**Background**

Builders of radio-controlled cars, boats and aircraft need a standard-size digital servo: a closed unit that turns a horn to the angle commanded by a pulse. Our customers break gears in crashes and want a servo that survives hard use and can be opened for repair. We make small gear drives, with our own moulding, gear cutting and bench assembly. Our finest hob is module 0.3. Assembly is by hand, and a part-built unit may be turned over only once.

**Goals**

- Stall torque 1.3 N m at 6 V, which is a momentary pull of 127 N (13 kg) on a 10 mm horn.
- A lasting load of 0.42 N m.
- 450 degrees/s unloaded at 6 V.
- Travel of at least 80 degrees each way, with end stops that take full stall.
- Free play at the horn of 1 degree at most.
- Gears that an owner can reach with a small screwdriver.

**Constraints**

- 20,000 a year.
- Supply 4.8 to 6 V, 3 A at most, through a three-pole 2.54 mm servo plug. Command pulses of 1 to 2 ms. Lead at least 200 mm long; a pull on it must not reach the connections inside.
- Bay cut-out 41 x 20.5 mm, with four fixing points on 48 x 10 mm for 4.4 mm grommets. The lead's exit may stand up to 5 mm beyond one end, below the bay plate.
- At most 32 mm deep below the plate's upper face, 50 mm high overall and 60 mm long over the fixings.
- Output: standard 25-tooth spline, 5.9 mm, with an M3 horn screw.
- Mass at most 65 g without horn.
- Dust and vibration; no immersion.

**Design reasoning**

**What a 20 mm wide box allows**

The bay sets the body: 40 x 20 mm leaves 0.5 mm at each end and 0.25 mm at each side. With 1.2 mm walls a can motor of 17 mm diameter just fits across it. I choose a brushed one, 17 mm long, that gives 10 mN m at stall and 15,600 rpm free at 6 V. Motor, bridge and lead have about 2 ohms and the brushes take 0.2 V, so stall draws (6 - 0.2) / 2 = 2.9 A, just inside the plug's 3 A.

Speed and torque now fix the ratio between them. At 205:1 the output turns at 15,600 / 205 = 76 rpm, or 456 degrees/s. I estimate the train at 66% efficiency, so stall is 0.010 x 205 x 0.66 = 1.35 N m. On paper the speed is 1% and the torque 4% above its target, so the ratio has almost no room to move.

The motor stands upright at the end away from the output. Lying down it would need a bevel or worm stage; upright, every axis is parallel and all gears are spur gears.

**Four stages on two inner axes**

Three stages would need about 5.9:1 each. Even with a 9-tooth pinion that means a 53-tooth wheel. The loaded last stages need module 0.4 or more, which makes it 21 mm across, and the chamber is 17.8 mm wide. So I take four stages: 9:44 and 12:48 at module 0.3, 10:35 at 0.4, and 11:33 at 0.5. The output wheel is 17.15 mm over its teeth, close to the most that fits.

Separate axes for each gear, in a row, would not fit the length, so the first and third gears share a 2 mm hardened pin, 11 mm from the output. The second gear's axis lies 9 mm beyond and runs straight through the space of the motor pinion, so no pin can stand on the deck there. Instead, a moulded hood covers the motor pinion and carries a bush. The second pinion is solid with a journal at each end, and its wheel is a bell that reaches down over the hood to meet the first pinion.

The load grows towards the output, and the materials follow it. At the last mesh 1.3 N m on a pitch radius of 8.25 mm is 158 N. I estimate 1350 MPa on the flanks of the last two meshes at stall. Their pinions are therefore case-hardened 16MnCr5, the third wheel is quenched and tempered 42CrMo4, and the output gear is sintered steel hardened to 34 HRC. The motor pinion and the first two wheels are brass. The first pinion is phosphor bronze, because it runs straight on the pin at up to 3,200 rpm.

Each compound gear is a pinion whose teeth are turned down to stubs and pressed into a broached wheel. The flanks carry the torque, with retaining compound in their play. The tips are only 0.012 mm tight, so the press hardly closes a running bore.

**The horn's side pull**

A 127 N pull near the spline's tip acts above both output bearings, whose centres are 9.9 mm apart. The upper one takes 127 x 15.45 / 9.9 = 198 N from the horn and up to 49 N from the mesh, about 245 N. A plain bush there, at a friction of 0.1, would waste 245 x 0.1 x 0.003 = 0.07 N m and take the stall torque below its target, so I use two ball bearings, 6 x 10 x 2.5 mm. A 6 mm bore is what lets the 5.9 mm spline pass.

The upper bearing is pressed into the top cover and the lower one into the underside of the output gear. Their inner rings slip on to the shaft and on to a hollow post of the middle case, so no assembly push goes through the balls.

The potentiometer sits under that post. Its shaft passes up through it into an acetal insert in the output gear, whose crush ribs grip without play. Driving it through a gear would add backlash to the measurement.

**Stops at 90 degrees**

A 2 mm spring pin in the output gear, 5.8 mm from the axis, meets two blocks moulded in the top cover. At stall it pushes with 1.3 / 0.0058 = 224 N. The firmware is to keep normal travel off the stops.

**Three mouldings and six screws**

A two-part case would leave no deck between motor and gears. I use three mouldings in dark grey PA6-GF30: the top cover with the lugs, a middle case whose deck carries motor and axes, and a bottom cover. At 20,000 a year they justify moulds, which ask for 0.6 degrees of draft and cored bosses. Four 30 mm screws run from the bottom cover through the middle into the top. Two 16 mm screws, 7 mm inboard of the output, hold the top cover near the bearing load. Lips run along most of both seams. At the upper one they rise 2.5 mm on the motor side and guide the top cover before its bushes meet pin and journal.

The sintered output gear gets its teeth and spline in the press. The other gears are turned and hobbed. The strap that holds the potentiometer is stamped. Motor, potentiometer, bearings, pins, screws and plug are bought.

**Board and lead**

The control board lies flat under the motor and is soldered straight to its tabs. It carries a controller, a regulator and a four-transistor bridge. Three thin wires rise in a slack loop to the potentiometer. The lead is bonded into a rubber relief, whose inner flange takes a pull to the wall of the case.

At stall the winding makes 2.9² x 1.7 = 14 W, which a plastic case cannot shed. The firmware is to fold the current back to 1 A after two seconds. That still gives about 0.47 N m. Before a reversal the firmware is also to brake the motor almost to a stand, with a current that runs round in the bridge and not through the plug.

**Order on the bench**

Pinions, bushes, bearings and pins are pressed into their own parts first. Then the motor stands in a nest, the middle case goes over it, and two M1.6 screws with thread-locker hold it. A peg in the deck lets the motor in one way only. First gear, second gear, output gear and third gear drop in from above, greased, and the top cover follows with its two screws and the label.

The servo is turned over once. Potentiometer, strap, lead and board go in, then the bottom cover and its four screws. To reach the gears an owner takes out all six screws and lifts off the top cover. The motor and board stay soldered together.

**Check against the brief**

- Stall torque at 6 V: 1.35 N m by calculation. The margin is 4% and the efficiency is an estimate, so to be tested. At 4.8 V it falls to about 1.07 N m.
- 127 N on a 10 mm horn: a weak spot at the upper bearing, to be tested. Its 245 N is about 1.1 times the static rating. A longer horn brings it under the rating, but the brief asks for 10 mm. That leaves a static safety of 1 / 1.1 = 0.9, and bearing makers accept about 0.5 where a bearing turns slowly and need not run quietly. The balls may dent their races slightly, so it must be checked that the output still turns freely after many such pulls. A 12 mm bearing would not pass between the stop blocks.
- Lasting 0.42 N m: to be tested. It takes about 0.9 A, or 1.4 W in the winding.
- Hard use and crashes: to be tested. At stall I estimate 280 MPa in the tooth roots of the last mesh, a third of the output gear's 850 MPa yield. The load of a crash is not known and has to be worked out.
- Speed: to be tested. The motor's free speed gives 456 degrees/s, and the drag of gears and grease may use up that 1% of margin. If so, a faster motor is needed, and at the same torque the 3 A allow it only 3% more speed.
- Travel: 90 degrees each way between the stops, so the mechanism meets the 80 asked. How much of that the pulses command depends on the firmware and is to be tested. The stops' strength at 224 N is to be tested.
- Free play: to be tested; I estimate 0.7 degrees.
- Access to gears: met with one screwdriver, though the screws cut their own threads in plastic and will not stand endless refitting; how many openings they bear must be found before release.
- One turn-over and module 0.3: met.
- Current: 2.9 A at stall, only 3% inside the 3 A and on a rough resistance, so not shown. A sudden reversal at full speed would draw up to about twice that, which is why the firmware is to brake the motor first; to be tested. A cold winding has less resistance, so the firmware must also cap the current at 3 A.
- Safety if the firmware fails in a stall: missed. Nothing else cuts the current, so the motor can overheat and start a fire. The board must get a resettable fuse that carries 2.9 A for two seconds and 1 A for good, in a warm case, but opens on a lasting stall. Its type has to be worked out, since its resistance eats into the 4% of spare torque: 4% of 2 ohms is only 0.08 ohm.
- Pulse command, braking and current fold-back: to be tested, since the firmware is still to be written.
- Plug and lead: met, three poles at 2.54 mm and about 250 mm of lead for the 200 mm required. The pull on the lead is to be tested.
- Bay: the 40 x 20 mm body and the four 4.4 mm grommet holes on 48 x 10 mm fit. The rubber relief stands out 3.6 mm, within its 5 mm, so the servo goes in tilted with the lead bent; to be tried in a bay.
- Size: met, 28 mm below the plate's upper face (limit 32), 45 mm high (50) and 54 mm over the lugs (60).
- Spline and M3 thread: met, with 25 teeth on 5.9 mm and a thread 6 mm deep.
- Mass: about 55 g against at most 65 g, of which the motor is 17 g; met, to be confirmed on the scale.
- Vibration and dust: to be tested. There are lips and grease but no seals, and the shaft's hole has at least 0.15 mm of clearance all round, so fine dust can enter there. Unless the test shows that it does no harm, a seal must be added round the shaft.

The model that follows still has a board without a fuse. That must be put right before the servo is released.

design.py (build123d, millimetres) builds the pieces and their assembly, and ends with product, the parts list, where each made piece names the folder of its shop programs. Its other words: bodies: what moves as one, the first standing still; joins: how the copies of a body hold; joints: a tree, each at 0 in the pose drawn; flexible: thin and springy; stops: copies that meet at the end of a range; couples: gears, screws, belts and cables; cables: drawn only; order: each copy with the way it comes from, and how far; show: about six seconds of the product at work; yearly: how many are made in a year; spec: the ratings, loads, sizes and flows of such a product; drives: what moves each axis; tools: tool points with their payload; tolerances: datums, sizes and fits that matter, by piece. Part 1 of 2:

FILE: design.py
"""Standard-size digital RC servo: metal gears, two ball bearings, a case of three mouldings and six screws."""

from math import acos, cos, degrees, pi, radians, sin, tan
from typing import NamedTuple

from build123d import *


# Case
LENGTH, WIDTH, HEIGHT = 40, 20, 45
CORNER_R, EDGE_R = 0.5, 0.25
LOWER_SEAM, UPPER_SEAM = 6.5, 28
DRAFT = 0.6
WALL, INSIDE_R = 1.2, 0.4
LIP_H, LIP_PLAY, LOWER_LIP_PLAY = 0.8, 0.05, 0.1
GUIDE_H = 2.5  # at the motor's end the lips guide the top cover before its bushes meet pin and journal
LEAD_IN, BORE_LEAD_ANGLE, BUSH_LEAD_ANGLE = 0.3, 30, 15
CASE_SCREW_X, CASE_SCREW_Y = 17.7, 7.7
TOP_SCREW_X, TOP_SCREW_Y = 3, 8
CASE_SCREWS = [(i * CASE_SCREW_X, j * CASE_SCREW_Y) for i in (-1, 1) for j in (-1, 1)]
TOP_SCREWS = [(TOP_SCREW_X, j * TOP_SCREW_Y) for j in (-1, 1)]
CASE_HEAD_D, TOP_HEAD_D, SCREW_HEAD_H = 3.2, 3.5, 1.3
SCREW_D, SCREW_PITCH, SCREW_CLEAR_D, SCREW_PILOT_D = 2, 0.6, 2.2, 1.7
CASE_SCREW_L, TOP_SCREW_L = 30, 16
COLUMN_R = 2  # plastic round a corner screw

# Top cover
SHOULDER_Z, ROOF_Z = 36.8, 39
ROOF_W, ROOF_END_X, ROOF_BLEND_R, PLATFORM_D = 19, -19.4, 1.2, 19.7
LUG_SPAN, LUG_T, LUG_R = 54, 2.5, 2  # standard servo bay: cut-out 41 x 20.5, holes 48 x 10
MOUNT_X, MOUNT_Y, MOUNT_D, MOUNT_SLOT = 48, 10, 4.4, 2.4
GUSSET_L, GUSSET_H, GUSSET_T = 4, 2.6, 0.8
BOSS_D, BOSS_Z, CROWN_D, CROWN_Z, SHAFT_HOLE_D = 12.8, 40.3, 11, 40.7, 6.2
RIBS, RIB_T, RIB_R, RIB_H = 6, 0.5, 9.5, 1
PAD_X, PAD_L, PAD_W, PAD_Z, PAD_EDGE_R = -7.3, 12.6, 16.6, 40.1, 0.15
LABEL_L, LABEL_W, LABEL_T, LABEL_R = 11.2, 15.4, 0.2, 0.5
PIN_PAD_D, PIN_PAD_Z = 5, 39.5
TOP_SEAT_D, TOP_SEAT_Z = 3.7, 38.4
COVER_WALL, CEILING_Z = 1.1, 37.7
STOP_FACE_T, STOP_CORE_Y = 1.4, 7
PILLAR_Y, CHANNEL_Z, BEARING_RING_Z = 7.4, 37, 37.2
STOP_T, STOP_Z, TRAVEL = 4.2, 33.9, 90  # stop blocks, and the travel to each side

# Middle case
DECK_Z, DECK_T = 25.4, 1.4
DECK_LIP_T, DECK_RIB_T, SCREW_PAD_R = 0.9, 0.9, 1.7
POST_D, POST_BORE_D, POST_Z = 7.2, 3.3, 29.7  # carries the lower bearing
HOOD_D, HOOD_Z, HOOD_ROOM_Z = 6, 30.7, 27.7  # covers the motor pinion and carries the second gear's lower bush
PARTITION_T, PARTITION_Z = 0.9, 16

# Bottom cover
BEVEL_Z, BEVEL_ANGLE, BEVEL_BLEND_R, BOTTOM_R = 4.6, 18, 4, 2
BOTTOM_WALL, BOTTOM_LIP_T = 1.5, 0.6
NOTCH_X, NOTCH_Y, NOTCH_Z, NOTCH_R = 14.8, 4.8, 2.9, 2

# Gear train, 205:1
PRESSURE_ANGLE = 20


class Teeth(NamedTuple):
    module: float
    count: int
    shift: float
    backlash: float

    @property
    def pitch_d(self):
        return self.module * self.count

    @property
    def tip_d(self):
        return self.pitch_d + 2 * self.module * (1 + self.shift)

    @property
    def root_d(self):
        return self.pitch_d - 2 * self.module * (1.25 - self.shift)


def stage(module, pinion, wheel, shift, backlash):
    return Teeth(module, pinion, shift, backlash), Teeth(module, wheel, -shift, backlash)


def centres(pinion, wheel):
    return (pinion.pitch_d + wheel.pitch_d) / 2


# Each gear gives half of its mesh's backlash. With the play of bores and bearings the output rocks by 0.7 degrees.
MOTOR_PINION, FIRST_WHEEL = stage(0.3, 9, 44, 0.45, 0.02)
FIRST_PINION, SECOND_WHEEL = stage(0.3, 12, 48, 0.3, 0.02)
SECOND_PINION, THIRD_WHEEL = stage(0.4, 10, 35, 0.4, 0.015)  # at stall 1350 MPa on the flanks and 230 in the roots
THIRD_PINION, OUTPUT_WHEEL = stage(0.5, 11, 33, 0.35, 0.015)  # at stall 1350 MPa on the flanks and 280 in the roots
OUTPUT_X = 10
CENTRE_X = OUTPUT_X - centres(THIRD_PINION, OUTPUT_WHEEL)
OUTER_X = CENTRE_X - centres(SECOND_PINION, THIRD_WHEEL)
MOTOR_X = CENTRE_X - centres(MOTOR_PINION, FIRST_WHEEL)
GEAR_ROOM = 0.2  # between tooth tips and the case


class Pinion(NamedTuple):
    """Heights in the product: its two ends, and the step where its teeth are turned down to the stubs that drive the wheel.

    The stubs taper to a round pilot, so that the pinion centres in the wheel and, when turned, drops into its teeth before the press begins.
    """
    teeth: Teeth
    stub_end: float
    step: float
    end: float
    stub_d: float
    pilot_d: float
    taper: float

    @property
    def length(self):
        return abs(self.end - self.stub_end)

    @property
    def stub_l(self):
        return abs(self.step - self.stub_end)


# The gears of each axis have 0.3 of end play, and pass each other by 0.2 at its worst.
FIRST = Pinion(FIRST_PINION, 25.6, 26.9, 29.4, 3.8, 3.2, 0.5)
SECOND = Pinion(SECOND_PINION, 30.9, 33.1, 36.6, 4.3, 3.6, 0.7)
THIRD = Pinion(THIRD_PINION, 36.7, 34, 29.5, 5.8, 4.9, 0.8)
FIRST_WHEEL_T, SECOND_WHEEL_T, THIRD_WHEEL_T = 1.1, 1.5, 2.6
BELL_Z, BELL_D, BELL_BORE_D, BELL_WEB, BELL_CHAMFER = 27.4, 8.6, 6.6, 2, 0.3  # the second wheel reaches down over the hood
MOTOR_PINION_Z, MOTOR_PINION_L, MOTOR_PINION_BORE = 25, 2.3, 1.48  # the bore is 0.004 to 0.02 tight on the motor's shaft
PRESS = 0.012  # the stubs' flanks carry the torque, so their tips only centre; this closes a running bore by 0.007 at most
PIN_D, CENTRE_PIN_L = 2, 15  # an m6 dowel pin
FIRST_BORE_D, THIRD_BORE_D = 2.03, 2.02  # the hard one is lapped after the quench
JOURNAL_L, JOURNAL_PLAY, JOURNAL_ROOT_R = 2.1, 0.02, 0.2  # the second pinion is cut on its own shaft


class Bush(NamedTuple):
    d: float
    bore: float
    length: float
    press: float


DECK_BUSH = Bush(3.5, 2, 2, 0.04)  # the centre pin is driven into it
PIN_BUSH = DECK_BUSH._replace(bore=2.01)  # it slips over the pin's upper end
JOURNAL_BUSH = Bush(2.5, 1.5, 2.3, 0.03)  # one in the hood and one in the top cover
BUSH_PROUD, COVER_BUSH_Z = 0.1, 36.8  # the gears' ends run on the bushes
DECK_BUSH_Z = DECK_Z + BUSH_PROUD - DECK_BUSH.length
HOOD_BUSH_Z = HOOD_Z + BUSH_PROUD - JOURNAL_BUSH.length
COVER_BUSHES = [(CENTRE_X, PIN_BUSH), (OUTER_X, JOURNAL_BUSH)]

# Output gear
SPLINE_TEETH, SPLINE_D, SPLINE_ROOT_D, SPLINE_LAND = 25, 5.9, 5.3, 0.1  # standard 25-tooth servo spline
SPLINE_Z, SPLINE_CHAMFER = 39.9, 0.45
HORN_THREAD, HORN_THREAD_L, HORN_DRILL_D, HORN_DRILL_L, HORN_SINK_D = 3, 6, 2.5, 7.5, 3.5  # M3
HORN_R = 10  # the radius at which a servo's pull is rated
BEARING_BORE, BEARING_D, BEARING_W, BEARING_EDGE = 6, 10, 2.5, 0.15  # MR106
GEAR_SEAT_PRESS, COVER_SEAT_PRESS = 0.006, 0.03  # each outer ring is pressed home on the bench
POST_PLAY, SHAFT_PLAY = 0.02, 0.012  # the inner rings slip on, so that no push goes through the balls
INNER_RING_D, OUTER_RING_BORE, RING_RELIEF = 7.2, 8.8, 0.2
LOWER_BEARING_Z, UPPER_BEARING_Z, OUTPUT_PLAY = 27.3, 37.2, 0.2
OUTPUT_WHEEL_Z, OUTPUT_WHEEL_T, SKIRT_D, COLLAR_D = 29.3, 4.1, 12.4, 7
COLLAR_Z = UPPER_BEARING_Z - OUTPUT_PLAY
STOP_PIN_R, STOP_PIN_Z, STOP_HOLE_Z = 5.8, 30.9, 30.8
STOP_PIN_D, STOP_PIN_L, STOP_PIN_WALL, STOP_PIN_SLOT = 2, 5, 0.4, 0.24  # ISO 8752 spring pin
SOCKET_D, SOCKET_Z, SOCKET_PILOT_Z, INSERT_L, INSERT_PRESS = 5, 32.1, 32.6, 2.1, 0.09
KEY_W, KEY_R, KEY_PRESS, KEY_ROOM = 1.6, 3.3, 0.04, 0.1  # one key, towards the stop pin, times the insert
GRIP_RIB_W, GRIP_RIB_Y, GRIP_RELIEF = 0.4, 0.7, 0.2  # pressing the insert in closes its hole, so the hole is relieved and three crush ribs grip the shaft

# Motor
MOTOR_D, MOTOR_L, MOTOR_Z, MOTOR_CAP_L = 17, 17, 22.7, 2
MOTOR_BOSS_D, MOTOR_BOSS_H, MOTOR_SHAFT_D = 4, 1.8, 1.5
MOTOR_SCREW_D, MOTOR_SCREW_L, MOTOR_SCREW_Y, MOTOR_THREAD_L = 1.6, 5, 5, 3
MOTOR_TAB_Y, MOTOR_TAB_W, MOTOR_TAB_T, MOTOR_TAB_L = 6, 1.5, 0.3, 2.2
REAR_BOSS_D, REAR_BOSS_H = 4, 0.7
MOTOR_PEG_R, MOTOR_PEG_D, MOTOR_PEG_L, PEG_PLAY = 5.5, 1.4, 1.2, 0.1  # a peg of the deck enters a hole in the can, which fixes the polarity
MOTOR_SCREWS = [(MOTOR_X, j * MOTOR_SCREW_Y) for j in (-1, 1)]
MOTOR_TABS = [(MOTOR_X, j * MOTOR_TAB_Y) for j in (-1, 1)]

# Potentiometer and its strap
POT_W, POT_H, POT_Z, POT_BUSH_D, POT_BUSH_H = 10, 5, MOTOR_Z, 5, 1.5
POT_SHAFT_D, POT_FLAT, POT_FLAT_L, POT_PRESS = 3, 0.8, 3, 0.02  # one flat, so far from the axis; a push fit between the insert's ribs
POT_LUG_Y, POT_LUG_D, POT_LUG_L = 4.1, 1, 0.9  # it lets the body seat one way only
POT_TAG_X, POT_TAG_L = 4.2, 2
STRAP_W, STRAP_L, STRAP_T, STRAP_R, STRAP_HOLE_D = 5, 17, 0.6, 1, 1.9
STRAP_SCREW_D, STRAP_SCREW_L, STRAP_SCREW_Y, STRAP_PILOT_D = 1.7, 6, 6.8, 1.45
BUMPER_D, BUMPER_TIP_D, BUMPER_H, BUMPER_SQUEEZE = 5, 4.2, 1.5, 0.3  # it presses the potentiometer on its seat with about 20 N
STRAP_Z = POT_Z - POT_H - BUMPER_H + BUMPER_SQUEEZE
STRAP_SCREWS = [(OUTPUT_X, j * STRAP_SCREW_Y) for j in (-1, 1)]

# Board, lead and plug
BOARD_L, BOARD_W, BOARD_T = 34.6, 16.4, 1
BOARD_Z = MOTOR_Z - MOTOR_L - BOARD_T  # it seats on the motor's plastic end cap, 0.3 clear of the bottom cover's ledges
BOARD_NOTCH_X, BOARD_NOTCH_Y, BOARD_R = 15.3, 5.3, 0.8
BOSS_HOLE_D, TAB_HOLE_D, LEAD_HOLE_D, WIRE_HOLE_D = 4.2, 1.8, 0.9, 0.7
BOARD_PEG_X, BOARD_PEG_Y, BOARD_PEG_D, BOARD_RIB_T = 13.6, 6.5, 1, 1.1  # with the motor's rear boss, this peg holds the board square until it is soldered
LEAD_PAD_X, WIRE_PAD_X, PAD_PITCH = 12.4, 8.6, 2
LEAD_D, WIRE_D = 1.2, 0.7
RELIEF_W, RELIEF_H, RELIEF_FLANGE, RELIEF_FLANGE_T, RELIEF_TAIL = 6, 3.4, 0.8, 1, 2.6
ANCHOR_FLANGE, ANCHOR_T = 2, 1.8  # the inner flange, which takes a pull on the lead to the wall
RELIEF_SQUEEZE, RELIEF_GRIP = 0.4, 0.2  # the case squeezes the rubber, and the rubber the lead
LEAD_Z = LOWER_SEAM + RELIEF_H / 2
COIL_X, COIL_Y, COIL_R, COIL_QUARTERS = 16.5, 27, 13, 8  # the lead lies coiled behind the case
PLUG_L, PLUG_W, PLUG_T, PLUG_PITCH = 14, 7.8, 2.6, 2.54  # universal servo plug

UP = (Align.CENTER, Align.CENTER, Align.MIN)
DOWN = (Align.CENTER, Align.CENTER, Align.MAX)


def level(z):
    return Plane.XY.offset(z)


def lean(height):
    return abs(height) * tan(radians(DRAFT))


def polar(radius, angle):
    return radius * cos(angle), radius * sin(angle)


def spun(points):
    """The half section of a round piece, from (radius, z) points."""
    with BuildSketch(Plane.XZ) as section:
        with BuildLine():
            Polyline(*points, close=True)
        make_face()
    return section.sketch


def peg(d, root, tip):
    """A round boss, or the core pin of a hole: d across at its tip, and drafted towards its root."""
    with BuildPart() as body:
        revolve(spun([(0, root), (d / 2 + lean(tip - root), root), (d / 2, tip), (0, tip)]), Axis.Z)
    return body.part


def block(x0, x1, y0, y1, root, tip, radius):
    """A rib or pad with rounded corners: x0 to x1 by y0 to y1 at its tip, and drafted towards its root."""
    with BuildPart() as body:
        with BuildSketch(level(tip)):
            with Locations(((x0 + x1) / 2, (y0 + y1) / 2)):
                RectangleRounded(abs(x1 - x0), abs(y1 - y0), radius)
        extrude(amount=root - tip)
        draft(body.faces().filter_by(Plane.XY, reverse=True), level(tip), DRAFT if tip > root else -DRAFT)
    return body.part


def corner_columns(root, tip):
    """The plastic round the four long screws; it runs on into the walls."""
    return [block(i * (CASE_SCREW_X - COLUMN_R), i * (LENGTH / 2 + COLUMN_R), j * (CASE_SCREW_Y - COLUMN_R), j * (WIDTH / 2 + COLUMN_R), root, tip, COLUMN_R) for i in (-1, 1) for j in (-1, 1)]


def tooth_outline(teeth, tip_d=None):
    """Involute teeth with rounded roots, the first on +X; tip_d cuts them down."""
    base = teeth.pitch_d / 2 * cos(radians(PRESSURE_ANGLE))
    tip, root = (tip_d or teeth.tip_d) / 2, teeth.root_d / 2
    foot = root + teeth.module / 4
    thickness = teeth.module * (pi / 2 + 2 * teeth.shift * tan(radians(PRESSURE_ANGLE))) - teeth.backlash

    def half(r):
        roll = acos(min(base / r, 1))
        return thickness / teeth.pitch_d + tan(radians(PRESSURE_ANGLE)) - radians(PRESSURE_ANGLE) - tan(roll) + roll

    radii = [foot + (tip - foot) * k / 5 for k in range(6)]
    pitch = 2 * pi / teeth.count
    with BuildLine(mode=Mode.PRIVATE) as tooth:
        Spline(*[polar(r, -half(r)) for r in radii])
        ThreePointArc(polar(tip, -half(tip)), (tip, 0), polar(tip, half(tip)))
        Spline(*[polar(r, half(r)) for r in reversed(radii)])
        ThreePointArc(polar(foot, half(foot)), polar(root, pitch / 2), polar(foot, pitch - half(foot)))
    with BuildSketch() as outline:
        make_face([edge.rotate(Axis.Z, degrees(k * pitch)) for k in range(teeth.count) for edge in tooth.edges()])
    return outline.sketch


def stub_hole(pinion):
    """The broached hole of a wheel: tight on the tips of the pinion's stub teeth, and keyed by their flanks."""
    with BuildSketch() as hole:
        add(tooth_outline(pinion.teeth._replace(backlash=0), pinion.stub_d - PRESS))
        Circle(pinion.pilot_d / 2)
    return hole.sketch


def countersink(pinion, mouth, inward):
    """The lead-in of a wheel's hole."""
    r = pinion.pilot_d / 2 + LEAD_IN
    with BuildPart() as cone:
        revolve(spun([(0, mouth), (r, mouth), (0, mouth + inward * r)]), Axis.Z)
    return cone.part


def gear_chamber():
    """The room inside the top cover."""
    step_z = SHOULDER_Z - WALL
    with BuildPart() as room:
        with BuildSketch(level(UPPER_SEAM)):
            Rectangle(LENGTH - 2 * COVER_WALL, WIDTH - 2 * COVER_WALL)
        extrude(amount=step_z - UPPER_SEAM, taper=DRAFT)
        fillet(room.edges().group_by(Axis.Z)[-1], INSIDE_R)
        with BuildSketch(Plane.XZ):
            foot_x = ROOF_END_X + WALL
            Polygon((foot_x, step_z), (OUTPUT_X, step_z), (OUTPUT_X, CEILING_Z), (foot_x + CEILING_Z - step_z, CEILING_Z), align=None)
        extrude(amount=ROOF_W / 2 - WALL, both=True)
        with Locations((OUTPUT_X, 0)):
            add(peg(PLATFORM_D - 2 * WALL, step_z - INSIDE_R, CEILING_Z))
        add(block(PAD_X - PAD_L / 2 + WALL, PAD_X + PAD_L / 2 - WALL, WALL - PAD_W / 2, PAD_W / 2 - WALL, CEILING_Z, PAD_Z - LABEL_T - WALL, 1))
        add(corner_columns(ROOF_Z, UPPER_SEAM), mode=Mode.SUBTRACT)
        for j in (-1, 1):  # pillars that carry the top screws' pull down to the seam
            add(block(TOP_SCREW_X - COLUMN_R, TOP_SCREW_X + COLUMN_R, j * PILLAR_Y, j * WIDTH, ROOF_Z, UPPER_SEAM, 0.3), mode=Mode.SUBTRACT)
        with Locations(*TOP_SCREWS):
            add(peg(TOP_SEAT_D + 0.6, ROOF_Z, CHANNEL_Z), mode=Mode.SUBTRACT)
        for x, bush in COVER_BUSHES:  # their bosses
            with Locations((x, 0)):
                add(peg(bush.d + 2.4, PAD_Z, COVER_BUSH_Z + BUSH_PROUD), mode=Mode.SUBTRACT)
        with Locations((OUTPUT_X, 0)):  # bearing ring
            add(peg(BEARING_D + 2, ROOF_Z, BEARING_RING_Z), mode=Mode.SUBTRACT)
        face_x = OUTPUT_X - STOP_PIN_D / 2 - lean(STOP_PIN_Z + STOP_PIN_L - STOP_Z)
        for j in (-1, 1):  # stop blocks, backed by the pillars; each is cored beside the wall, out of the line of the pin's force
            add(block(face_x - STOP_T, face_x, j * (BEARING_D / 2 + 0.1), j * WIDTH, ROOF_Z, STOP_Z, 0.2), mode=Mode.SUBTRACT)
            add(block(face_x - STOP_T + 0.8, face_x - STOP_FACE_T, j * STOP_CORE_Y, j * (STOP_CORE_Y + WALL), STOP_Z - 0.5, CEILING_Z, 0.4))
    return room.part


def raised_roof():
    with BuildPart() as roof:
        with BuildSketch(level(SHOULDER_Z)):
            with Locations(((ROOF_END_X + OUTPUT_X) / 2, 0)):
                Rectangle(OUTPUT_X - ROOF_END_X, ROOF_W)
        extrude(amount=ROOF_Z - SHOULDER_Z, taper=3)
        split(bisect_by=Plane(origin=(ROOF_END_X, 0, SHOULDER_Z), z_dir=(1, 0, -1)))
        fillet(roof.edges().group_by(Axis.Z)[-1].sort_by(Axis.X)[0], ROOF_BLEND_R)
        fillet([e for e in roof.edges() if e.center().Z > SHOULDER_Z + 0.5 and e.center().X < 0 and abs(e.center().Y) > 1], EDGE_R)
    return roof.part


def platform():
    """The round platform and the stepped bearing boss on it."""
    with BuildPart() as boss:
        revolve(spun([(0, SHOULDER_Z - 1), (PLATFORM_D / 2, SHOULDER_Z - 1), (PLATFORM_D / 2 - 0.05, ROOF_Z), (BOSS_D / 2 + 0.05, ROOF_Z), (BOSS_D / 2, BOSS_Z),
                      (CROWN_D / 2 + 0.05, BOSS_Z), (CROWN_D / 2, CROWN_Z), (0, CROWN_Z)]), Axis.Z)
        rims = [(PLATFORM_D / 2 - 0.05, ROOF_Z), (BOSS_D / 2, BOSS_Z), (CROWN_D / 2, CROWN_Z)]
        fillet([e for e in boss.edges().filter_by(GeomType.CIRCLE) if any(abs(e.radius - r) + abs(e.arc_center.Z - z) < 0.01 for r, z in rims)], 0.15)
    return boss.part


def boss_rib():
    with BuildPart() as rib:
        with BuildSketch(Plane.XZ):
            inner = BOSS_D / 2 - 0.3
            Polygon((inner, ROOF_Z - 0.5), (RIB_R, ROOF_Z - 0.5), (RIB_R, ROOF_Z + 0.03), (inner, ROOF_Z + RIB_H + 0.1), align=None)
        extrude(amount=RIB_T / 2, both=True)
    return rib.part


def lugs():
    """Both lugs as one plate, with their slotted holes and rounded upper edges."""
    with BuildPart() as plate:
        with BuildSketch(level(UPPER_SEAM)):
            RectangleRounded(LUG_SPAN, WIDTH, LUG_R)
        extrude(amount=LUG_T, taper=DRAFT)
        with GridLocations(MOUNT_X, MOUNT_Y, 2, 2):
            add(peg(MOUNT_D, UPPER_SEAM + LUG_T, UPPER_SEAM), mode=Mode.SUBTRACT)
        with BuildSketch(level(UPPER_SEAM)):
            with GridLocations(LUG_SPAN, MOUNT_Y, 2, 2):
                Rectangle(LUG_SPAN - MOUNT_X, MOUNT_SLOT)
        extrude(amount=LUG_T, mode=Mode.SUBTRACT)
        fillet(plate.edges().group_by(Axis.Z)[-1], EDGE_R)
    return plate.part


def make_top_cover():
    lug_z = UPPER_SEAM + LUG_T
    with BuildPart() as cover:
        with BuildSketch(level(UPPER_SEAM)):
            RectangleRounded(LENGTH, WIDTH, CORNER_R)
        extrude(amount=SHOULDER_Z - UPPER_SEAM, taper=DRAFT)
        fillet(cover.edges().group_by(Axis.Z)[-1], EDGE_R)
        add(lugs())
        with BuildSketch(Plane.XZ):  # gussets
            x = LENGTH / 2
            Polygon((x - 0.5, lug_z), (x + GUSSET_L, lug_z), (x - 0.5, lug_z + GUSSET_H * (1 + 0.5 / GUSSET_L)), align=None)
            mirror(about=Plane.YZ)
        extrude(amount=GUSSET_T / 2, both=True)
        add(raised_roof())
        with Locations((OUTPUT_X, 0)):
            add(platform())
            with PolarLocations(0, RIBS):
                add(boss_rib())
        with Locations((CENTRE_X, 0)):
            add(peg(PIN_PAD_D, ROOF_Z - 0.5, PIN_PAD_Z))
        with BuildSketch(level(ROOF_Z)):  # label pad
            with Locations((PAD_X, 0)):
                RectangleRounded(PAD_L, PAD_W, 0.3)
        extrude(amount=PAD_Z - ROOF_Z, taper=3)
        fillet(cover.edges().filter_by_position(Axis.Z, PAD_Z - 0.01, PAD_Z + 0.01), PAD_EDGE_R)
        with BuildSketch(level(PAD_Z)):
            with Locations((PAD_X, 0)):
                RectangleRounded(LABEL_L + 0.2, LABEL_W + 0.2, 0.4)
        extrude(amount=-LABEL_T, mode=Mode.SUBTRACT)

        add(gear_chamber(), mode=Mode.SUBTRACT)
        with Locations((OUTPUT_X, 0)):  # bearing seat; its shoulder bears on the outer ring only
            r, top = (BEARING_D - COVER_SEAT_PRESS) / 2, UPPER_BEARING_Z + BEARING_W
            add(revolve(spun([(0, STOP_Z), (r + LEAD_IN + 0.05, STOP_Z), (r + LEAD_IN, BEARING_RING_Z), (r, BEARING_RING_Z + LEAD_IN), (r, top), (OUTER_RING_BORE / 2, top), (OUTER_RING_BORE / 2, top + RING_RELIEF),
                              (SHAFT_HOLE_D / 2 + RING_RELIEF, top + RING_RELIEF), (SHAFT_HOLE_D / 2, top + 2 * RING_RELIEF), (SHAFT_HOLE_D / 2, CROWN_Z), (0, CROWN_Z)]), Axis.Z, mode=Mode.PRIVATE), mode=Mode.SUBTRACT)
        for x, bush in COVER_BUSHES:
            with Locations((x, 0)):
                add(seat(bush.d - bush.press, COVER_BUSH_Z + BUSH_PROUD, COVER_BUSH_Z + bush.length), mode=Mode.SUBTRACT)
        with Locations(*CASE_SCREWS):
            add(seat(SCREW_PILOT_D, UPPER_SEAM, SHOULDER_Z - 2 * WALL), mode=Mode.SUBTRACT)
        for j in (-1, 1):  # each top screw runs down an open channel in its pillar
            r = SCREW_CLEAR_D / 2
            add(block(TOP_SCREW_X - r, TOP_SCREW_X + r, j * (PILLAR_Y - 2), j * (TOP_SCREW_Y + r), UPPER_SEAM, CHANNEL_Z, r - 0.05), mode=Mode.SUBTRACT)
        with Locations(*TOP_SCREWS):
            add(peg(SCREW_D + 0.1, CHANNEL_Z, TOP_SEAT_Z), mode=Mode.SUBTRACT)
            add(peg(TOP_SEAT_D, PAD_Z, TOP_SEAT_Z), mode=Mode.SUBTRACT)
    return cover.part


def seat(d, mouth, floor):
    """A straight blind hole with a lead-in at its mouth."""
    lead = LEAD_IN if floor > mouth else -LEAD_IN
    with BuildPart() as hole:
        revolve(spun([(0, mouth), (d / 2 + abs(lead), mouth), (d / 2, mouth + lead), (d / 2, floor), (0, floor)]), Axis.Z)
    return hole.part


def motor_bay():
    """The room inside the middle case, under its deck."""
    under = DECK_Z - DECK_T
    with BuildPart() as room:
        with BuildSketch(level(LOWER_SEAM)):
            Rectangle(LENGTH - 2 * WALL, WIDTH - 2 * WALL)
        extrude(amount=under - LOWER_SEAM, taper=DRAFT)
        fillet(room.edges().group_by(Axis.Z)[-1], INSIDE_R)
        add(corner_columns(DECK_Z, LOWER_SEAM), mode=Mode.SUBTRACT)
        wall_x = MOTOR_X + MOTOR_D / 2 + 0.25
        add(block(wall_x, wall_x + PARTITION_T, -WIDTH, WIDTH, DECK_Z, PARTITION_Z, 0.1), mode=Mode.SUBTRACT)
        for j in (-1, 1):  # bosses of the top screws, tied to the partition
            add(block(wall_x + 0.2, TOP_SCREW_X + COLUMN_R, j * (TOP_SCREW_Y - COLUMN_R), j * WIDTH, DECK_Z, TOP_SEAT_Z - TOP_SCREW_L - 1.8, 0.6), mode=Mode.SUBTRACT)
        with BuildSketch(level(under)):  # the motor's seat, and the boss of the deck bush
            with Locations((MOTOR_X, 0)):
                Circle(MOTOR_BOSS_D / 2 + WALL)
                SlotCenterToCenter(2 * MOTOR_SCREW_Y, MOTOR_SCREW_D + 1.8, rotation=90)
                SlotCenterPoint((-MOTOR_PEG_R / 2, 0), (0, 0), MOTOR_PEG_D + 0.6)
            with Locations((CENTRE_X, 0)):
                Circle(DECK_BUSH.d / 2 + 1)
            with Locations((OUTPUT_X, 0)):  # the potentiometer's seat; its ribs stiffen the deck under the bearing post
                Circle(POT_BUSH_D / 2 + WALL)
                Rectangle(2 * STRAP_SCREW_D - 0.4, WIDTH)
                Rectangle(2 * (OUTPUT_X - CENTRE_X), DECK_RIB_T)
        extrude(amount=MOTOR_Z - under, mode=Mode.SUBTRACT)
        for j in (-1, 1):  # the strap's bosses also clock the potentiometer
            add(block(OUTPUT_X - STRAP_SCREW_D, OUTPUT_X + STRAP_SCREW_D, j * (POT_W / 2 + 0.1), j * WIDTH, DECK_Z, STRAP_Z, 0.4), mode=Mode.SUBTRACT)
        r = BOARD_RIB_T / 2  # the rib that carries the board's peg
        add(block(BOARD_PEG_X - r, BOARD_PEG_X + r, BOARD_PEG_Y - r, WIDTH, DECK_Z, LOWER_SEAM, INSIDE_R), mode=Mode.SUBTRACT)
    return room.part


def lower_lips(play):
    """The lips of the bottom cover; with play, their rebates in the middle case."""
    inset, thickness = BOTTOM_WALL - BOTTOM_LIP_T / 2, BOTTOM_LIP_T + 2 * play
    with BuildSketch(level(LOWER_SEAM)) as lips:
        with GridLocations(0, WIDTH - 2 * inset, 1, 2):
            Rectangle(2 * (NOTCH_X + play), thickness)
        with Locations((inset - LENGTH / 2, 0)):
            Rectangle(thickness, 2 * (NOTCH_Y + play))
    return lips.sketch


def hood():
    with BuildPart() as tower:
        with Locations((OUTER_X, 0)):
            add(peg(HOOD_D - 0.1, DECK_Z, HOOD_Z))
        with Locations((CENTRE_X, 0)):  # the first wheel comes down past it
            add(peg(FIRST_WHEEL.tip_d + 2 * GEAR_ROOM, HOOD_Z, DECK_Z), mode=Mode.SUBTRACT)
    return tower.part


def tray(half_l, half_w):
    """The room over the deck, which lies sunk between the screws' pads."""
    with BuildPart() as room:
        add(block(-half_l, half_l, -half_w, half_w, UPPER_SEAM + GUIDE_H, DECK_Z, INSIDE_R))
        for places, radius in ((CASE_SCREWS, COLUMN_R), (TOP_SCREWS, SCREW_PAD_R)):
            with Locations(*places):
                add(peg(2 * radius, DECK_Z, UPPER_SEAM), mode=Mode.SUBTRACT)
    return room.part


def middle_form():
    with BuildPart() as form:
        with BuildSketch(level(LOWER_SEAM)):
            RectangleRounded(LENGTH, WIDTH, CORNER_R)
        extrude(amount=UPPER_SEAM - LOWER_SEAM, taper=DRAFT)
    return form.part


def make_middle_case():
    lip_x, lip_y = LENGTH / 2 - COVER_WALL - LIP_PLAY, WIDTH / 2 - COVER_WALL - LIP_PLAY
    with BuildPart() as case:
        add(middle_form())
        with BuildSketch(level(UPPER_SEAM)):  # lips that locate the top cover
            Rectangle(2 * lip_x, 2 * lip_y)
        extrude(amount=GUIDE_H)
        with Locations((TOP_SCREW_X, 0, UPPER_SEAM + LIP_H)):  # they are low under the output's wheel
            Box(LENGTH, WIDTH, GUIDE_H, align=(Align.MIN, Align.CENTER, Align.MIN), mode=Mode.SUBTRACT)
        chamfer([e for e in case.edges() if min(abs(e.center().Z - UPPER_SEAM - h) for h in (LIP_H, GUIDE_H)) < 0.01 and abs(e.center().X - TOP_SCREW_X) > 0.01], LEAD_IN)
        with BuildSketch(level(UPPER_SEAM)):
            with Locations(*CASE_SCREWS, *TOP_SCREWS):
                Rectangle(2 * COLUMN_R + 1, 2 * COLUMN_R + 1)
        extrude(amount=GUIDE_H, mode=Mode.SUBTRACT)
        add(tray(lip_x - DECK_LIP_T, lip_y - DECK_LIP_T), mode=Mode.SUBTRACT)
        add(hood())
        with Locations((OUTPUT_X, 0)):  # bearing post
            r, top = (BEARING_BORE - POST_PLAY) / 2, POST_Z
            add(revolve(spun([(0, DECK_Z), (POST_D / 2 + 0.1, DECK_Z), (POST_D / 2, LOWER_BEARING_Z), (r, LOWER_BEARING_Z), (r, top - LEAD_IN), (r - LEAD_IN, top), (0, top)]), Axis.Z, mode=Mode.PRIVATE))

        add(motor_bay(), mode=Mode.SUBTRACT)
        with Locations((MOTOR_X - MOTOR_PEG_R, 0, MOTOR_Z)):
            Cylinder(MOTOR_PEG_D / 2, MOTOR_PEG_L, align=DOWN)
        chamfer(case.edges().filter_by(GeomType.CIRCLE).filter_by_position(Axis.Z, MOTOR_Z - MOTOR_PEG_L - 0.01, MOTOR_Z - MOTOR_PEG_L + 0.01), LEAD_IN)
        extrude(lower_lips(LOWER_LIP_PLAY), amount=LIP_H + 0.1, mode=Mode.SUBTRACT)
        with BuildSketch(level(LOWER_SEAM)):  # the foot of the rib; the board's free end lies between it and the bottom cover's ledge
            with Locations((BOARD_PEG_X, BOARD_W / 2)):
                RectangleRounded(BOARD_RIB_T, BOARD_W / 2 - BOARD_PEG_Y + BOARD_RIB_T / 2, INSIDE_R, align=(Align.CENTER, Align.MAX))
        extrude(amount=BOARD_Z + BOARD_T + PEG_PLAY - LOWER_SEAM)
        with Locations((BOARD_PEG_X, BOARD_PEG_Y, BOARD_Z)):
            Cylinder(BOARD_PEG_D / 2, BOARD_T + PEG_PLAY, align=UP)
        chamfer(case.edges().group_by(Axis.Z)[0], LEAD_IN)
        with Locations((LENGTH / 2 - WALL / 2, 0)):  # notch for the strain relief
            add(block(-WALL, WALL, -RELIEF_W / 2, RELIEF_W / 2, LOWER_SEAM, LOWER_SEAM + RELIEF_H, 0.1), mode=Mode.SUBTRACT)
        with Locations((OUTPUT_X, 0)):
            add(peg(POST_BORE_D, POT_Z, POST_Z), mode=Mode.SUBTRACT)
            add(seat(POT_BUSH_D + 0.05, POT_Z, POT_Z + POT_BUSH_H + 0.1), mode=Mode.SUBTRACT)
        with Locations((OUTPUT_X, POT_LUG_Y)):
            add(peg(POT_LUG_D + PEG_PLAY, POT_Z, POT_Z + POT_LUG_L + 0.3), mode=Mode.SUBTRACT)
        with Locations((MOTOR_X, 0)):  # centres the motor, and opens the hood towards the first wheel
            add(seat(MOTOR_BOSS_D + 0.05, MOTOR_Z, MOTOR_PINION_Z), mode=Mode.SUBTRACT)
            add(peg(MOTOR_BOSS_D - 0.1, MOTOR_PINION_Z, HOOD_ROOM_Z), mode=Mode.SUBTRACT)
        with Locations(*MOTOR_SCREWS):
            add(peg(MOTOR_SCREW_D + 0.2, MOTOR_Z, DECK_Z), mode=Mode.SUBTRACT)
        with Locations((CENTRE_X, 0)):
            add(seat(DECK_BUSH.d - DECK_BUSH.press, DECK_Z, DECK_BUSH_Z), mode=Mode.SUBTRACT)
        with Locations((OUTER_X, 0)):
            add(seat(JOURNAL_BUSH.d - JOURNAL_BUSH.press, HOOD_Z, HOOD_BUSH_Z), mode=Mode.SUBTRACT)
        with Locations(*CASE_SCREWS):  # two core pins meet half way
            add([peg(SCREW_CLEAR_D, end, (LOWER_SEAM + UPPER_SEAM) / 2) for end in (LOWER_SEAM, UPPER_SEAM)], mode=Mode.SUBTRACT)
        with Locations(*TOP_SCREWS):
            add(seat(SCREW_PILOT_D, UPPER_SEAM, TOP_SEAT_Z - TOP_SCREW_L - 0.8), mode=Mode.SUBTRACT)
        with Locations(*STRAP_SCREWS):
            add(seat(STRAP_PILOT_D, STRAP_Z, STRAP_Z + STRAP_SCREW_L), mode=Mode.SUBTRACT)
    return case.part


def tub(inset):
    """The form of the bottom cover, or with inset the room in it: upright at the seam, leaning in below, and rounded at the foot."""
    knee_z = BEVEL_Z + inset * tan(radians(BEVEL_ANGLE / 2))
    knee = inset + lean(LOWER_SEAM - knee_z)
    with BuildPart() as form:
        with BuildSketch(level(LOWER_SEAM)):
            Rectangle(LENGTH - 2 * inset, WIDTH - 2 * inset)
        extrude(amount=knee_z - LOWER_SEAM)
        draft(form.faces().filter_by(Plane.XY, reverse=True), level(LOWER_SEAM), -DRAFT)
        with BuildSketch(level(knee_z)):
            Rectangle(LENGTH - 2 * knee, WIDTH - 2 * knee)
        extrude(amount=inset - knee_z)
        draft([face for face in form.faces().filter_by(Plane.XY, reverse=True) if face.center().Z < knee_z], level(knee_z), -BEVEL_ANGLE)
        fillet(form.edges().filter_by_position(Axis.Z, knee_z - 0.01, knee_z + 0.01), BEVEL_BLEND_R - inset)
        fillet(form.edges().group_by(Axis.Z)[0], BOTTOM_R - inset)
        for i in (-1, 1):  # a notch at each corner takes the screw's head
            for j in (-1, 1):
                add(block(i * (NOTCH_X - inset), i * LENGTH, j * (NOTCH_Y - inset), j * WIDTH, -1, NOTCH_Z + inset, NOTCH_R + inset), mode=Mode.SUBTRACT)
        if inset:
            add(corner_columns(NOTCH_Z, LOWER_SEAM), mode=Mode.SUBTRACT)
        else:
            fillet([e for e in form.edges() if abs(e.center().X) > LENGTH / 2 - 0.8 and abs(e.center().Y) > WIDTH / 2 - 0.8], CORNER_R)
    return form.part


def make_bottom_cover():
    with BuildPart() as cover:
        add(tub(0))
        add(tub(BOTTOM_WALL), mode=Mode.SUBTRACT)
        extrude(lower_lips(0), amount=LIP_H)
        chamfer([e for e in cover.edges().group_by(Axis.Z)[-1] if min(WIDTH / 2 - abs(e.center().Y), LENGTH / 2 - abs(e.center().X)) < BOTTOM_WALL - BOTTOM_LIP_T + 0.01], 0.25)
        with Locations(*CASE_SCREWS):
            add(peg(SCREW_CLEAR_D, LOWER_SEAM, NOTCH_Z), mode=Mode.SUBTRACT)
    return cover.part


def make_label():
    with BuildPart() as label:
        with BuildSketch():
            RectangleRounded(LABEL_L, LABEL_W, LABEL_R)
        extrude(amount=LABEL_T)
    return label.part


def ring(d, bore, length, lead):
    """The half section of a sleeve with broken edges."""
    r, b = d / 2, bore / 2
    return [(b + lead, 0), (r - lead, 0), (r, lead), (r, length - lead), (r - lead, length), (b + lead, length), (b, length - lead), (b, lead)]


def mouth_d(bore):
    return bore + 2 * LEAD_IN * tan(radians(BORE_LEAD_ANGLE))


def running_bore(d, length):
    """A through hole with a lead-in at each end."""
    r, mouth = d / 2, mouth_d(d) / 2
    with BuildPart() as hole:
        revolve(spun([(0, 0), (mouth, 0), (r, LEAD_IN), (r, length - LEAD_IN), (mouth, length), (0, length)]), Axis.Z)
    return hole.part


def pinion_teeth(pinion):
    """Stub end down, on z = 0."""
    stub, outside = pinion.stub_d / 2, pinion.teeth.tip_d / 2 + 1
    with BuildPart() as gear:
        extrude(tooth_outline(pinion.teeth), amount=pinion.length)
        revolve(spun([(pinion.pilot_d / 2, 0), (outside, 0), (outside, pinion.stub_l), (stub, pinion.stub_l), (stub, pinion.taper)]), Axis.Z, mode=Mode.SUBTRACT)
    return gear.part


def bored_pinion(pinion, bore):
    with BuildPart() as gear:
        add(pinion_teeth(pinion))
        add(running_bore(bore, pinion.length), mode=Mode.SUBTRACT)
    return gear.part


def make_first_pinion():
    return bored_pinion(FIRST, FIRST_BORE_D)


def make_second_pinion():
    """Solid, with a journal at each end: the lower one runs inside the bell of its wheel, the upper one just over the third wheel."""
    radius = (JOURNAL_BUSH.bore - JOURNAL_PLAY) / 2
    with BuildPart() as gear:
        add(pinion_teeth(SECOND))
        with Locations((0, 0, -JOURNAL_L)):
            Cylinder(radius, SECOND.length + 2 * JOURNAL_L, align=UP)
        rims = gear.edges().filter_by(GeomType.CIRCLE).filter_by(lambda e: abs(e.radius - radius) < 0.001).sort_by(Axis.Z)
        fillet(rims[1:3], JOURNAL_ROOT_R)
        chamfer(gear.edges().group_by(Axis.Z)[0] + gear.edges().group_by(Axis.Z)[-1], LEAD_IN)
    return gear.part


def make_third_pinion():
    return bored_pinion(THIRD, THIRD_BORE_D)


def flat_wheel(teeth, thickness, pinion):
    """Its hole is countersunk on the side from which the pinion comes."""
    with BuildPart() as wheel:
        extrude(tooth_outline(teeth), amount=thickness)
        extrude(stub_hole(pinion), amount=thickness, mode=Mode.SUBTRACT)
        add(countersink(pinion, *((thickness, -1) if pinion.end > pinion.step else (0, 1))), mode=Mode.SUBTRACT)
    return wheel.part


def make_first_wheel():
    return flat_wheel(FIRST_WHEEL, FIRST_WHEEL_T, FIRST)


def make_third_wheel():
    return flat_wheel(THIRD_WHEEL, THIRD_WHEEL_T, THIRD)


def make_second_wheel():
    height = SECOND.step - BELL_Z
    with BuildPart() as wheel:
        extrude(tooth_outline(SECOND_WHEEL), amount=SECOND_WHEEL_T)
        Cylinder(BELL_D / 2, height, align=UP)
        chamfer(wheel.edges().group_by(Axis.Z)[-1], BELL_CHAMFER)
        Cylinder(BELL_BORE_D / 2, height - BELL_WEB, align=UP, mode=Mode.SUBTRACT)
        extrude(stub_hole(SECOND), amount=height, mode=Mode.SUBTRACT)
        add(countersink(SECOND, height, -1), mode=Mode.SUBTRACT)
    return wheel.part


def make_motor_pinion():
    with BuildPart() as gear:
        extrude(tooth_outline(MOTOR_PINION), amount=MOTOR_PINION_L)
        Cylinder(MOTOR_PINION_BORE / 2, MOTOR_PINION_L, align=UP, mode=Mode.SUBTRACT)
    return gear.part


def spline_points(tip_d):
    """Straight-sided serrations with a small land at tip and root."""
    pitch, land = 2 * pi / SPLINE_TEETH, SPLINE_LAND / SPLINE_D
    tooth = [(tip_d, -land), (tip_d, land), (SPLINE_ROOT_D, pitch / 2 - land), (SPLINE_ROOT_D, pitch / 2 + land)]
    return [polar(d / 2, k * pitch + angle) for k in range(SPLINE_TEETH) for d, angle in tooth]


def make_output_gear():
    """Heights as in the product."""
    wheel_top, seat_top = OUTPUT_WHEEL_Z + OUTPUT_WHEEL_T, LOWER_BEARING_Z + BEARING_W
    journal, seat_r, spline_r = (BEARING_BORE - SHAFT_PLAY) / 2, (BEARING_D - GEAR_SEAT_PRESS) / 2, SPLINE_D / 2
    with BuildPart() as gear:
        with BuildSketch(level(OUTPUT_WHEEL_Z)):
            add(tooth_outline(OUTPUT_WHEEL))
        extrude(amount=OUTPUT_WHEEL_T)
        revolve(spun([(0, LOWER_BEARING_Z), (SKIRT_D / 2 - 0.2, LOWER_BEARING_Z), (SKIRT_D / 2, LOWER_BEARING_Z + 0.2), (SKIRT_D / 2, wheel_top), (COLLAR_D / 2, wheel_top), (COLLAR_D / 2, COLLAR_Z),
                      (journal, COLLAR_Z), (journal, SPLINE_Z - LEAD_IN), (spline_r, SPLINE_Z), (0, SPLINE_Z)]), Axis.Z)
        with BuildSketch(level(SPLINE_Z)):
            Polygon(*spline_points(SPLINE_D), align=None)
        extrude(amount=HEIGHT - SPLINE_Z)
        revolve(spun([(spline_r - SPLINE_CHAMFER, HEIGHT), (spline_r + 1, HEIGHT - SPLINE_CHAMFER - 1), (spline_r + 1, HEIGHT)]), Axis.Z, mode=Mode.SUBTRACT)
        sink, thread, drill = HORN_SINK_D / 2, HORN_THREAD / 2, HORN_DRILL_D / 2  # thread for the horn's screw
        revolve(spun([(0, HEIGHT), (sink, HEIGHT), (thread, HEIGHT - sink + thread), (thread, HEIGHT - HORN_THREAD_L), (drill, HEIGHT - HORN_THREAD_L), (drill, HEIGHT - HORN_DRILL_L),
                      (0, HEIGHT - HORN_DRILL_L - drill / tan(radians(59)))]), Axis.Z, mode=Mode.SUBTRACT)
        relief_top = seat_top + RING_RELIEF  # seat of the lower bearing; its shoulder bears on the outer ring only
        revolve(spun([(0, LOWER_BEARING_Z), (seat_r + LEAD_IN, LOWER_BEARING_Z), (seat_r, LOWER_BEARING_Z + LEAD_IN), (seat_r, seat_top), (OUTER_RING_BORE / 2, seat_top), (OUTER_RING_BORE / 2 - RING_RELIEF, relief_top),
                      (SOCKET_D / 2, relief_top), (SOCKET_D / 2, SOCKET_PILOT_Z), (0, SOCKET_PILOT_Z)]), Axis.Z, mode=Mode.SUBTRACT)
        with BuildSketch(level(seat_top)):  # keyway of the drive insert
            Rectangle(KEY_R, KEY_W, align=(Align.MIN, Align.CENTER))
        extrude(amount=SOCKET_Z - seat_top, mode=Mode.SUBTRACT)
        with Locations((STOP_PIN_R, 0, STOP_HOLE_Z)):
            Cylinder(STOP_PIN_D / 2, wheel_top - STOP_HOLE_Z, align=UP, mode=Mode.SUBTRACT)
    return gear.part


def pot_flat_section(inset):
    """The potentiometer's shaft at its flat, which looks towards -X at neutral."""
    with BuildSketch() as section:
        Circle((POT_SHAFT_D - inset) / 2)
        with Locations((inset / 2 - POT_FLAT, 0)):
            Rectangle(POT_SHAFT_D, POT_SHAFT_D, align=(Align.MAX, Align.CENTER), mode=Mode.SUBTRACT)
    return section.sketch


def make_drive_insert():
    with BuildPart() as insert:
        with BuildSketch():
            Circle((SOCKET_D + INSERT_PRESS) / 2)
            Rectangle(KEY_R - KEY_ROOM, KEY_W + KEY_PRESS, align=(Align.MIN, Align.CENTER))
        extrude(amount=INSERT_L)
        chamfer(insert.edges().group_by(Axis.Z)[-1], LEAD_IN)
        extrude(pot_flat_section(POT_PRESS), amount=INSERT_L, mode=Mode.SUBTRACT)
        chamfer(insert.faces().sort_by(Axis.Z)[0].inner_wires()[0].edges(), LEAD_IN)
        with BuildSketch():  # the relief leaves two ribs on the flat, and one opposite
            add(pot_flat_section(-GRIP_RELIEF))
            with Locations((-POT_SHAFT_D / 2, -GRIP_RIB_Y), (-POT_SHAFT_D / 2, GRIP_RIB_Y), (POT_SHAFT_D / 2, 0)):
                Rectangle(POT_SHAFT_D, GRIP_RIB_W, mode=Mode.SUBTRACT)
        extrude(amount=INSERT_L, mode=Mode.SUBTRACT)
    return insert.part


def nose_d(bush):
    return bush.d - 2 * LEAD_IN * tan(radians(BUSH_LEAD_ANGLE))


def knurled_bush(bush):
    """Its outside is knurled to bite into the plastic."""
    r, nose = bush.d / 2, nose_d(bush) / 2
    with BuildPart() as sleeve:
        revolve(spun([(0, 0), (nose, 0), (r, LEAD_IN), (r, bush.length - LEAD_IN), (nose, bush.length), (0, bush.length)]), Axis.Z)
        add(running_bore(bush.bore, bush.length), mode=Mode.SUBTRACT)
    return sleeve.part


def make_deck_bush():
    return knurled_bush(DECK_BUSH)


def make_pin_bush():
    return knurled_bush(PIN_BUSH)


def make_journal_bush():
    return knurled_bush(JOURNAL_BUSH)


def make_strap():
    with BuildPart() as strap:
        with BuildSketch():
            RectangleRounded(STRAP_W, STRAP_L, STRAP_R)
            with GridLocations(0, 2 * STRAP_SCREW_Y, 1, 2):
                Circle(STRAP_HOLE_D / 2, mode=Mode.SUBTRACT)
        extrude(amount=STRAP_T)
    return strap.part


def make_bumper():
    """Drawn unsqueezed; its sticky face lies on z = 0."""
    with BuildPart() as bumper:
        Cone(BUMPER_TIP_D / 2, BUMPER_D / 2, BUMPER_H, align=DOWN)
    return bumper.part


def lead_way():
    with BuildSketch() as way:
        SlotOverall(3 * LEAD_D - RELIEF_GRIP, LEAD_D - RELIEF_GRIP)
    return way.sketch


def make_strain_relief():
    """Drawn as moulded. The lead runs along X and is bonded into it from end to end; the outside of the case's wall is at x = 0."""
    with BuildPart() as relief:
        with BuildSketch(Plane.YZ):
            RectangleRounded(RELIEF_W, RELIEF_H + RELIEF_SQUEEZE, 0.4)
        extrude(amount=-WALL)
        with BuildSketch(Plane.YZ):
            RectangleRounded(RELIEF_W + 2 * RELIEF_FLANGE, RELIEF_H + 2 * RELIEF_FLANGE, 0.8)
        extrude(amount=RELIEF_FLANGE_T)
        with BuildSketch(Plane.YZ.offset(-WALL - ANCHOR_T)):  # the inner flange stops short of the bottom cover
            with Locations((0, ANCHOR_FLANGE / 2)):
                RectangleRounded(RELIEF_W + 2 * ANCHOR_FLANGE, RELIEF_H + ANCHOR_FLANGE, 0.8)
        extrude(amount=ANCHOR_T)
        with BuildSketch(Plane.YZ.offset(RELIEF_FLANGE_T)):
            RectangleRounded(RELIEF_W + 0.4, RELIEF_H + 0.4, 1.2)
        extrude(amount=RELIEF_TAIL, taper=6)
        with BuildSketch(Plane.YZ):
            add(lead_way())
        extrude(amount=RELIEF_FLANGE_T + RELIEF_TAIL, both=True, mode=Mode.SUBTRACT)
    return relief.part


def board_outline():
    with BuildSketch() as outline:
        Rectangle(2 * BOARD_NOTCH_X, BOARD_W)
        Rectangle(BOARD_L, 2 * BOARD_NOTCH_Y)
        fillet(outline.vertices(), BOARD_R)
    return outline.sketch


def make_control_board():
    with BuildPart() as board:
        with BuildSketch():
            add(board_outline())
            with Locations((MOTOR_X, 0)):
                Circle(BOSS_HOLE_D / 2, mode=Mode.SUBTRACT)
            with Locations((BOARD_PEG_X, BOARD_PEG_Y)):
                Circle((BOARD_PEG_D + PEG_PLAY) / 2, mode=Mode.SUBTRACT)
            with Locations(*MOTOR_TABS):
                Circle(TAB_HOLE_D / 2, mode=Mode.SUBTRACT)
            for x, d in ((LEAD_PAD_X, LEAD_HOLE_D), (WIRE_PAD_X, WIRE_HOLE_D)):
                with Locations(*[(x, k * PAD_PITCH) for k in (-1, 0, 1)]):
                    Circle(d / 2, mode=Mode.SUBTRACT)
        extrude(amount=BOARD_T)
    return board.part

def make_motor():
    """The front of the can lies on z = 0."""
    with BuildPart() as motor:
        Cylinder(MOTOR_D / 2, MOTOR_L - MOTOR_CAP_L, align=DOWN)
        fillet(motor.edges().group_by(Axis.Z)[-1], 0.8)
        Cylinder(MOTOR_D / 2 - 0.4, MOTOR_L, align=DOWN)
        Cylinder(MOTOR_BOSS_D / 2, MOTOR_BOSS_H, align=UP)
        chamfer(motor.edges().group_by(Axis.Z)[-1], 0.3)
        with Locations((0, 0, -MOTOR_L)):
            Cylinder(REAR_BOSS_D / 2, REAR_BOSS_H, align=DOWN)
            with GridLocations(0, 2 * MOTOR_TAB_Y, 1, 2):
                Box(MOTOR_TAB_W, MOTOR_TAB_T, MOTOR_TAB_L, align=DOWN)
        with Locations((0, 0, -MOTOR_L)):
            Cylinder(MOTOR_SHAFT_D / 2 + 0.02, MOTOR_L + MOTOR_BOSS_H, align=UP, mode=Mode.SUBTRACT)
        with GridLocations(0, 2 * MOTOR_SCREW_Y, 1, 2):
            Cylinder(MOTOR_SCREW_D / 2, MOTOR_THREAD_L, align=DOWN, mode=Mode.SUBTRACT)
        with Locations((-MOTOR_PEG_R, 0)):
            Cylinder((MOTOR_PEG_D + PEG_PLAY) / 2, MOTOR_PEG_L + 0.5, align=DOWN, mode=Mode.SUBTRACT)
    return motor.part


def make_motor_shaft():
    with BuildPart() as shaft:
        with Locations((0, 0, 0.05 - MOTOR_L)):
            Cylinder(MOTOR_SHAFT_D / 2, MOTOR_L - 0.05 + MOTOR_PINION_Z + MOTOR_PINION_L - MOTOR_Z, align=UP)
        chamfer(shaft.edges().group_by(Axis.Z)[-1], LEAD_IN)
    return shaft.part


def make_potentiometer():
    """Its seating face lies on z = 0."""
    with BuildPart() as pot:
        with BuildSketch():
            RectangleRounded(POT_W, POT_W, 0.8)
        extrude(amount=-POT_H)
        Cylinder(POT_BUSH_D / 2, POT_BUSH_H, align=UP)
        with Locations((0, POT_LUG_Y)):
            Cylinder(POT_LUG_D / 2, POT_LUG_L, align=UP)
        chamfer([e for e in pot.edges().filter_by(GeomType.CIRCLE) if e.arc_center.Z > POT_LUG_L - 0.01], LEAD_IN)
        with Locations((0, 0, 1 - POT_H)):
            Cylinder(POT_SHAFT_D / 2 + 0.02, POT_H + POT_BUSH_H, align=UP, mode=Mode.SUBTRACT)
        with Locations(*[(POT_TAG_X, k * PAD_PITCH, -POT_H) for k in (-1, 0, 1)]):
            Box(0.3, 0.9, POT_TAG_L, align=DOWN)
    return pot.part


def make_potentiometer_shaft():
    top = SOCKET_Z - POT_Z
    with BuildPart() as shaft:
        with Locations((0, 0, 1.05 - POT_H)):
            Cylinder(POT_SHAFT_D / 2, top + POT_H - 1.05, align=UP)
        chamfer(shaft.edges().group_by(Axis.Z)[-1], 0.3)
        with Locations((-POT_FLAT, 0, top)):
            Box(POT_SHAFT_D, POT_SHAFT_D, POT_FLAT_L, align=(Align.MAX, Align.CENTER, Align.MAX), mode=Mode.SUBTRACT)
    return shaft.part


def make_inner_ring():
    with BuildPart() as inner:
        revolve(spun(ring(INNER_RING_D, BEARING_BORE, BEARING_W, BEARING_EDGE)), Axis.Z)
    return inner.part


def make_outer_ring():
    with BuildPart() as outer:
        revolve(spun(ring(BEARING_D, OUTER_RING_BORE, BEARING_W, BEARING_EDGE)), Axis.Z)
        band, edge = INNER_RING_D / 2 + 0.02, OUTER_RING_BORE / 2 + BEARING_EDGE
        revolve(spun([(band, 0.3), (edge, 0.3), (edge, BEARING_W - 0.3), (band, BEARING_W - 0.3)]), Axis.Z)
    return outer.part


def make_centre_pin():
    with BuildPart() as pin:
        Cylinder(PIN_D / 2, CENTRE_PIN_L, align=UP)
        chamfer(pin.edges().filter_by(GeomType.CIRCLE), LEAD_IN)
    return pin.part


def make_stop_pin():
    """Its slot lies in the line of the stops' force."""
    with BuildPart() as pin:
        Cylinder(STOP_PIN_D / 2, STOP_PIN_L, align=UP)
        chamfer(pin.edges().filter_by(GeomType.CIRCLE), STOP_PIN_WALL / 2)
        Cylinder(STOP_PIN_D / 2 - STOP_PIN_WALL, STOP_PIN_L, align=UP, mode=Mode.SUBTRACT)
        with Locations((0, -STOP_PIN_D / 2)):
            Box(STOP_PIN_SLOT, STOP_PIN_D, STOP_PIN_L, align=UP, mode=Mode.SUBTRACT)
    return pin.part


def pan_screw(d, length, head_d, head_h, point):
    """Cross-recessed pan head; the face that bears lies on z = 0."""
    r, head = d / 2, head_d / 2
    with BuildPart() as screw:
        with BuildSketch(Plane.XZ):
            with BuildLine():
                tip = 0.2 * r if point else 0.75 * r
                Polyline((0, head_h), (0, -length), (tip, -length), (r, (point or 0.25 * r) - length), (r, 0), (head, 0), (head, 0.45 * head_h))
                EllipticalCenterArc((0, 0.45 * head_h), head, 0.55 * head_h, start_angle=0, arc_size=90)
            make_face()
        revolve(axis=Axis.Z)
        for plane in (Plane.XZ, Plane.YZ):
            with BuildSketch(plane):
                Polygon((-0.68 * head, head_h), (-0.15 * head, 0.1 * head_h), (0.15 * head, 0.1 * head_h), (0.68 * head, head_h), align=None)
            extrude(amount=0.14 * head, both=True, mode=Mode.SUBTRACT)
        with Locations((0, 0, head_h)):
            Cone(0.1 * head, 0.4 * head, 0.8 * head_h, align=DOWN, mode=Mode.SUBTRACT)
    return screw.part


def make_case_screw():
    return pan_screw(SCREW_D, CASE_SCREW_L, CASE_HEAD_D, SCREW_HEAD_H, 0)


def make_top_screw():
    return pan_screw(SCREW_D, TOP_SCREW_L, TOP_HEAD_D, SCREW_HEAD_H, 0)


def make_motor_screw():
    return pan_screw(MOTOR_SCREW_D, MOTOR_SCREW_L, 3.2, 1.3, 0)


def make_strap_screw():
    return pan_screw(STRAP_SCREW_D, STRAP_SCREW_L, 3.2, 1.4, 1.36)


def make_plug():
    """It lies on z = 0; the wires enter at x = 0. Two bevelled edges key it."""
    with BuildPart() as plug:
        Box(PLUG_L, PLUG_W, PLUG_T, align=(Align.MIN, Align.CENTER, Align.MIN))
        chamfer(plug.edges().filter_by(Axis.X).group_by(Axis.Z)[-1], 0.6)
        with Locations(*[(PLUG_L, k * PLUG_PITCH, PLUG_T / 2) for k in (-1, 0, 1)]):
            Box(12, 1, 1, mode=Mode.SUBTRACT)
        with Locations(*[(PLUG_L / 2 - 1, k * PLUG_PITCH, PLUG_T) for k in (-1, 0, 1)]):
            Box(2.5, 1.5, 0.8, mode=Mode.SUBTRACT)
    return plug.part


FLIP = (180, 0, 0)
FIRST_TURN = 180 / FIRST_PINION.count  # a gap of the first pinion faces the second wheel
MOTOR_TURN = (180 - FIRST_TURN * FIRST_WHEEL.count) / MOTOR_PINION.count
PLUG_X, PLUG_Y = COIL_X - PLUG_L / 2 + 2.5, COIL_Y

if __name__ == "__main__":
    case_screw, top_screw, motor_screw, strap_screw = make_case_screw(), make_top_screw(), make_motor_screw(), make_strap_screw()
    journal_bush, inner_ring, outer_ring = make_journal_bush(), make_inner_ring(), make_outer_ring()
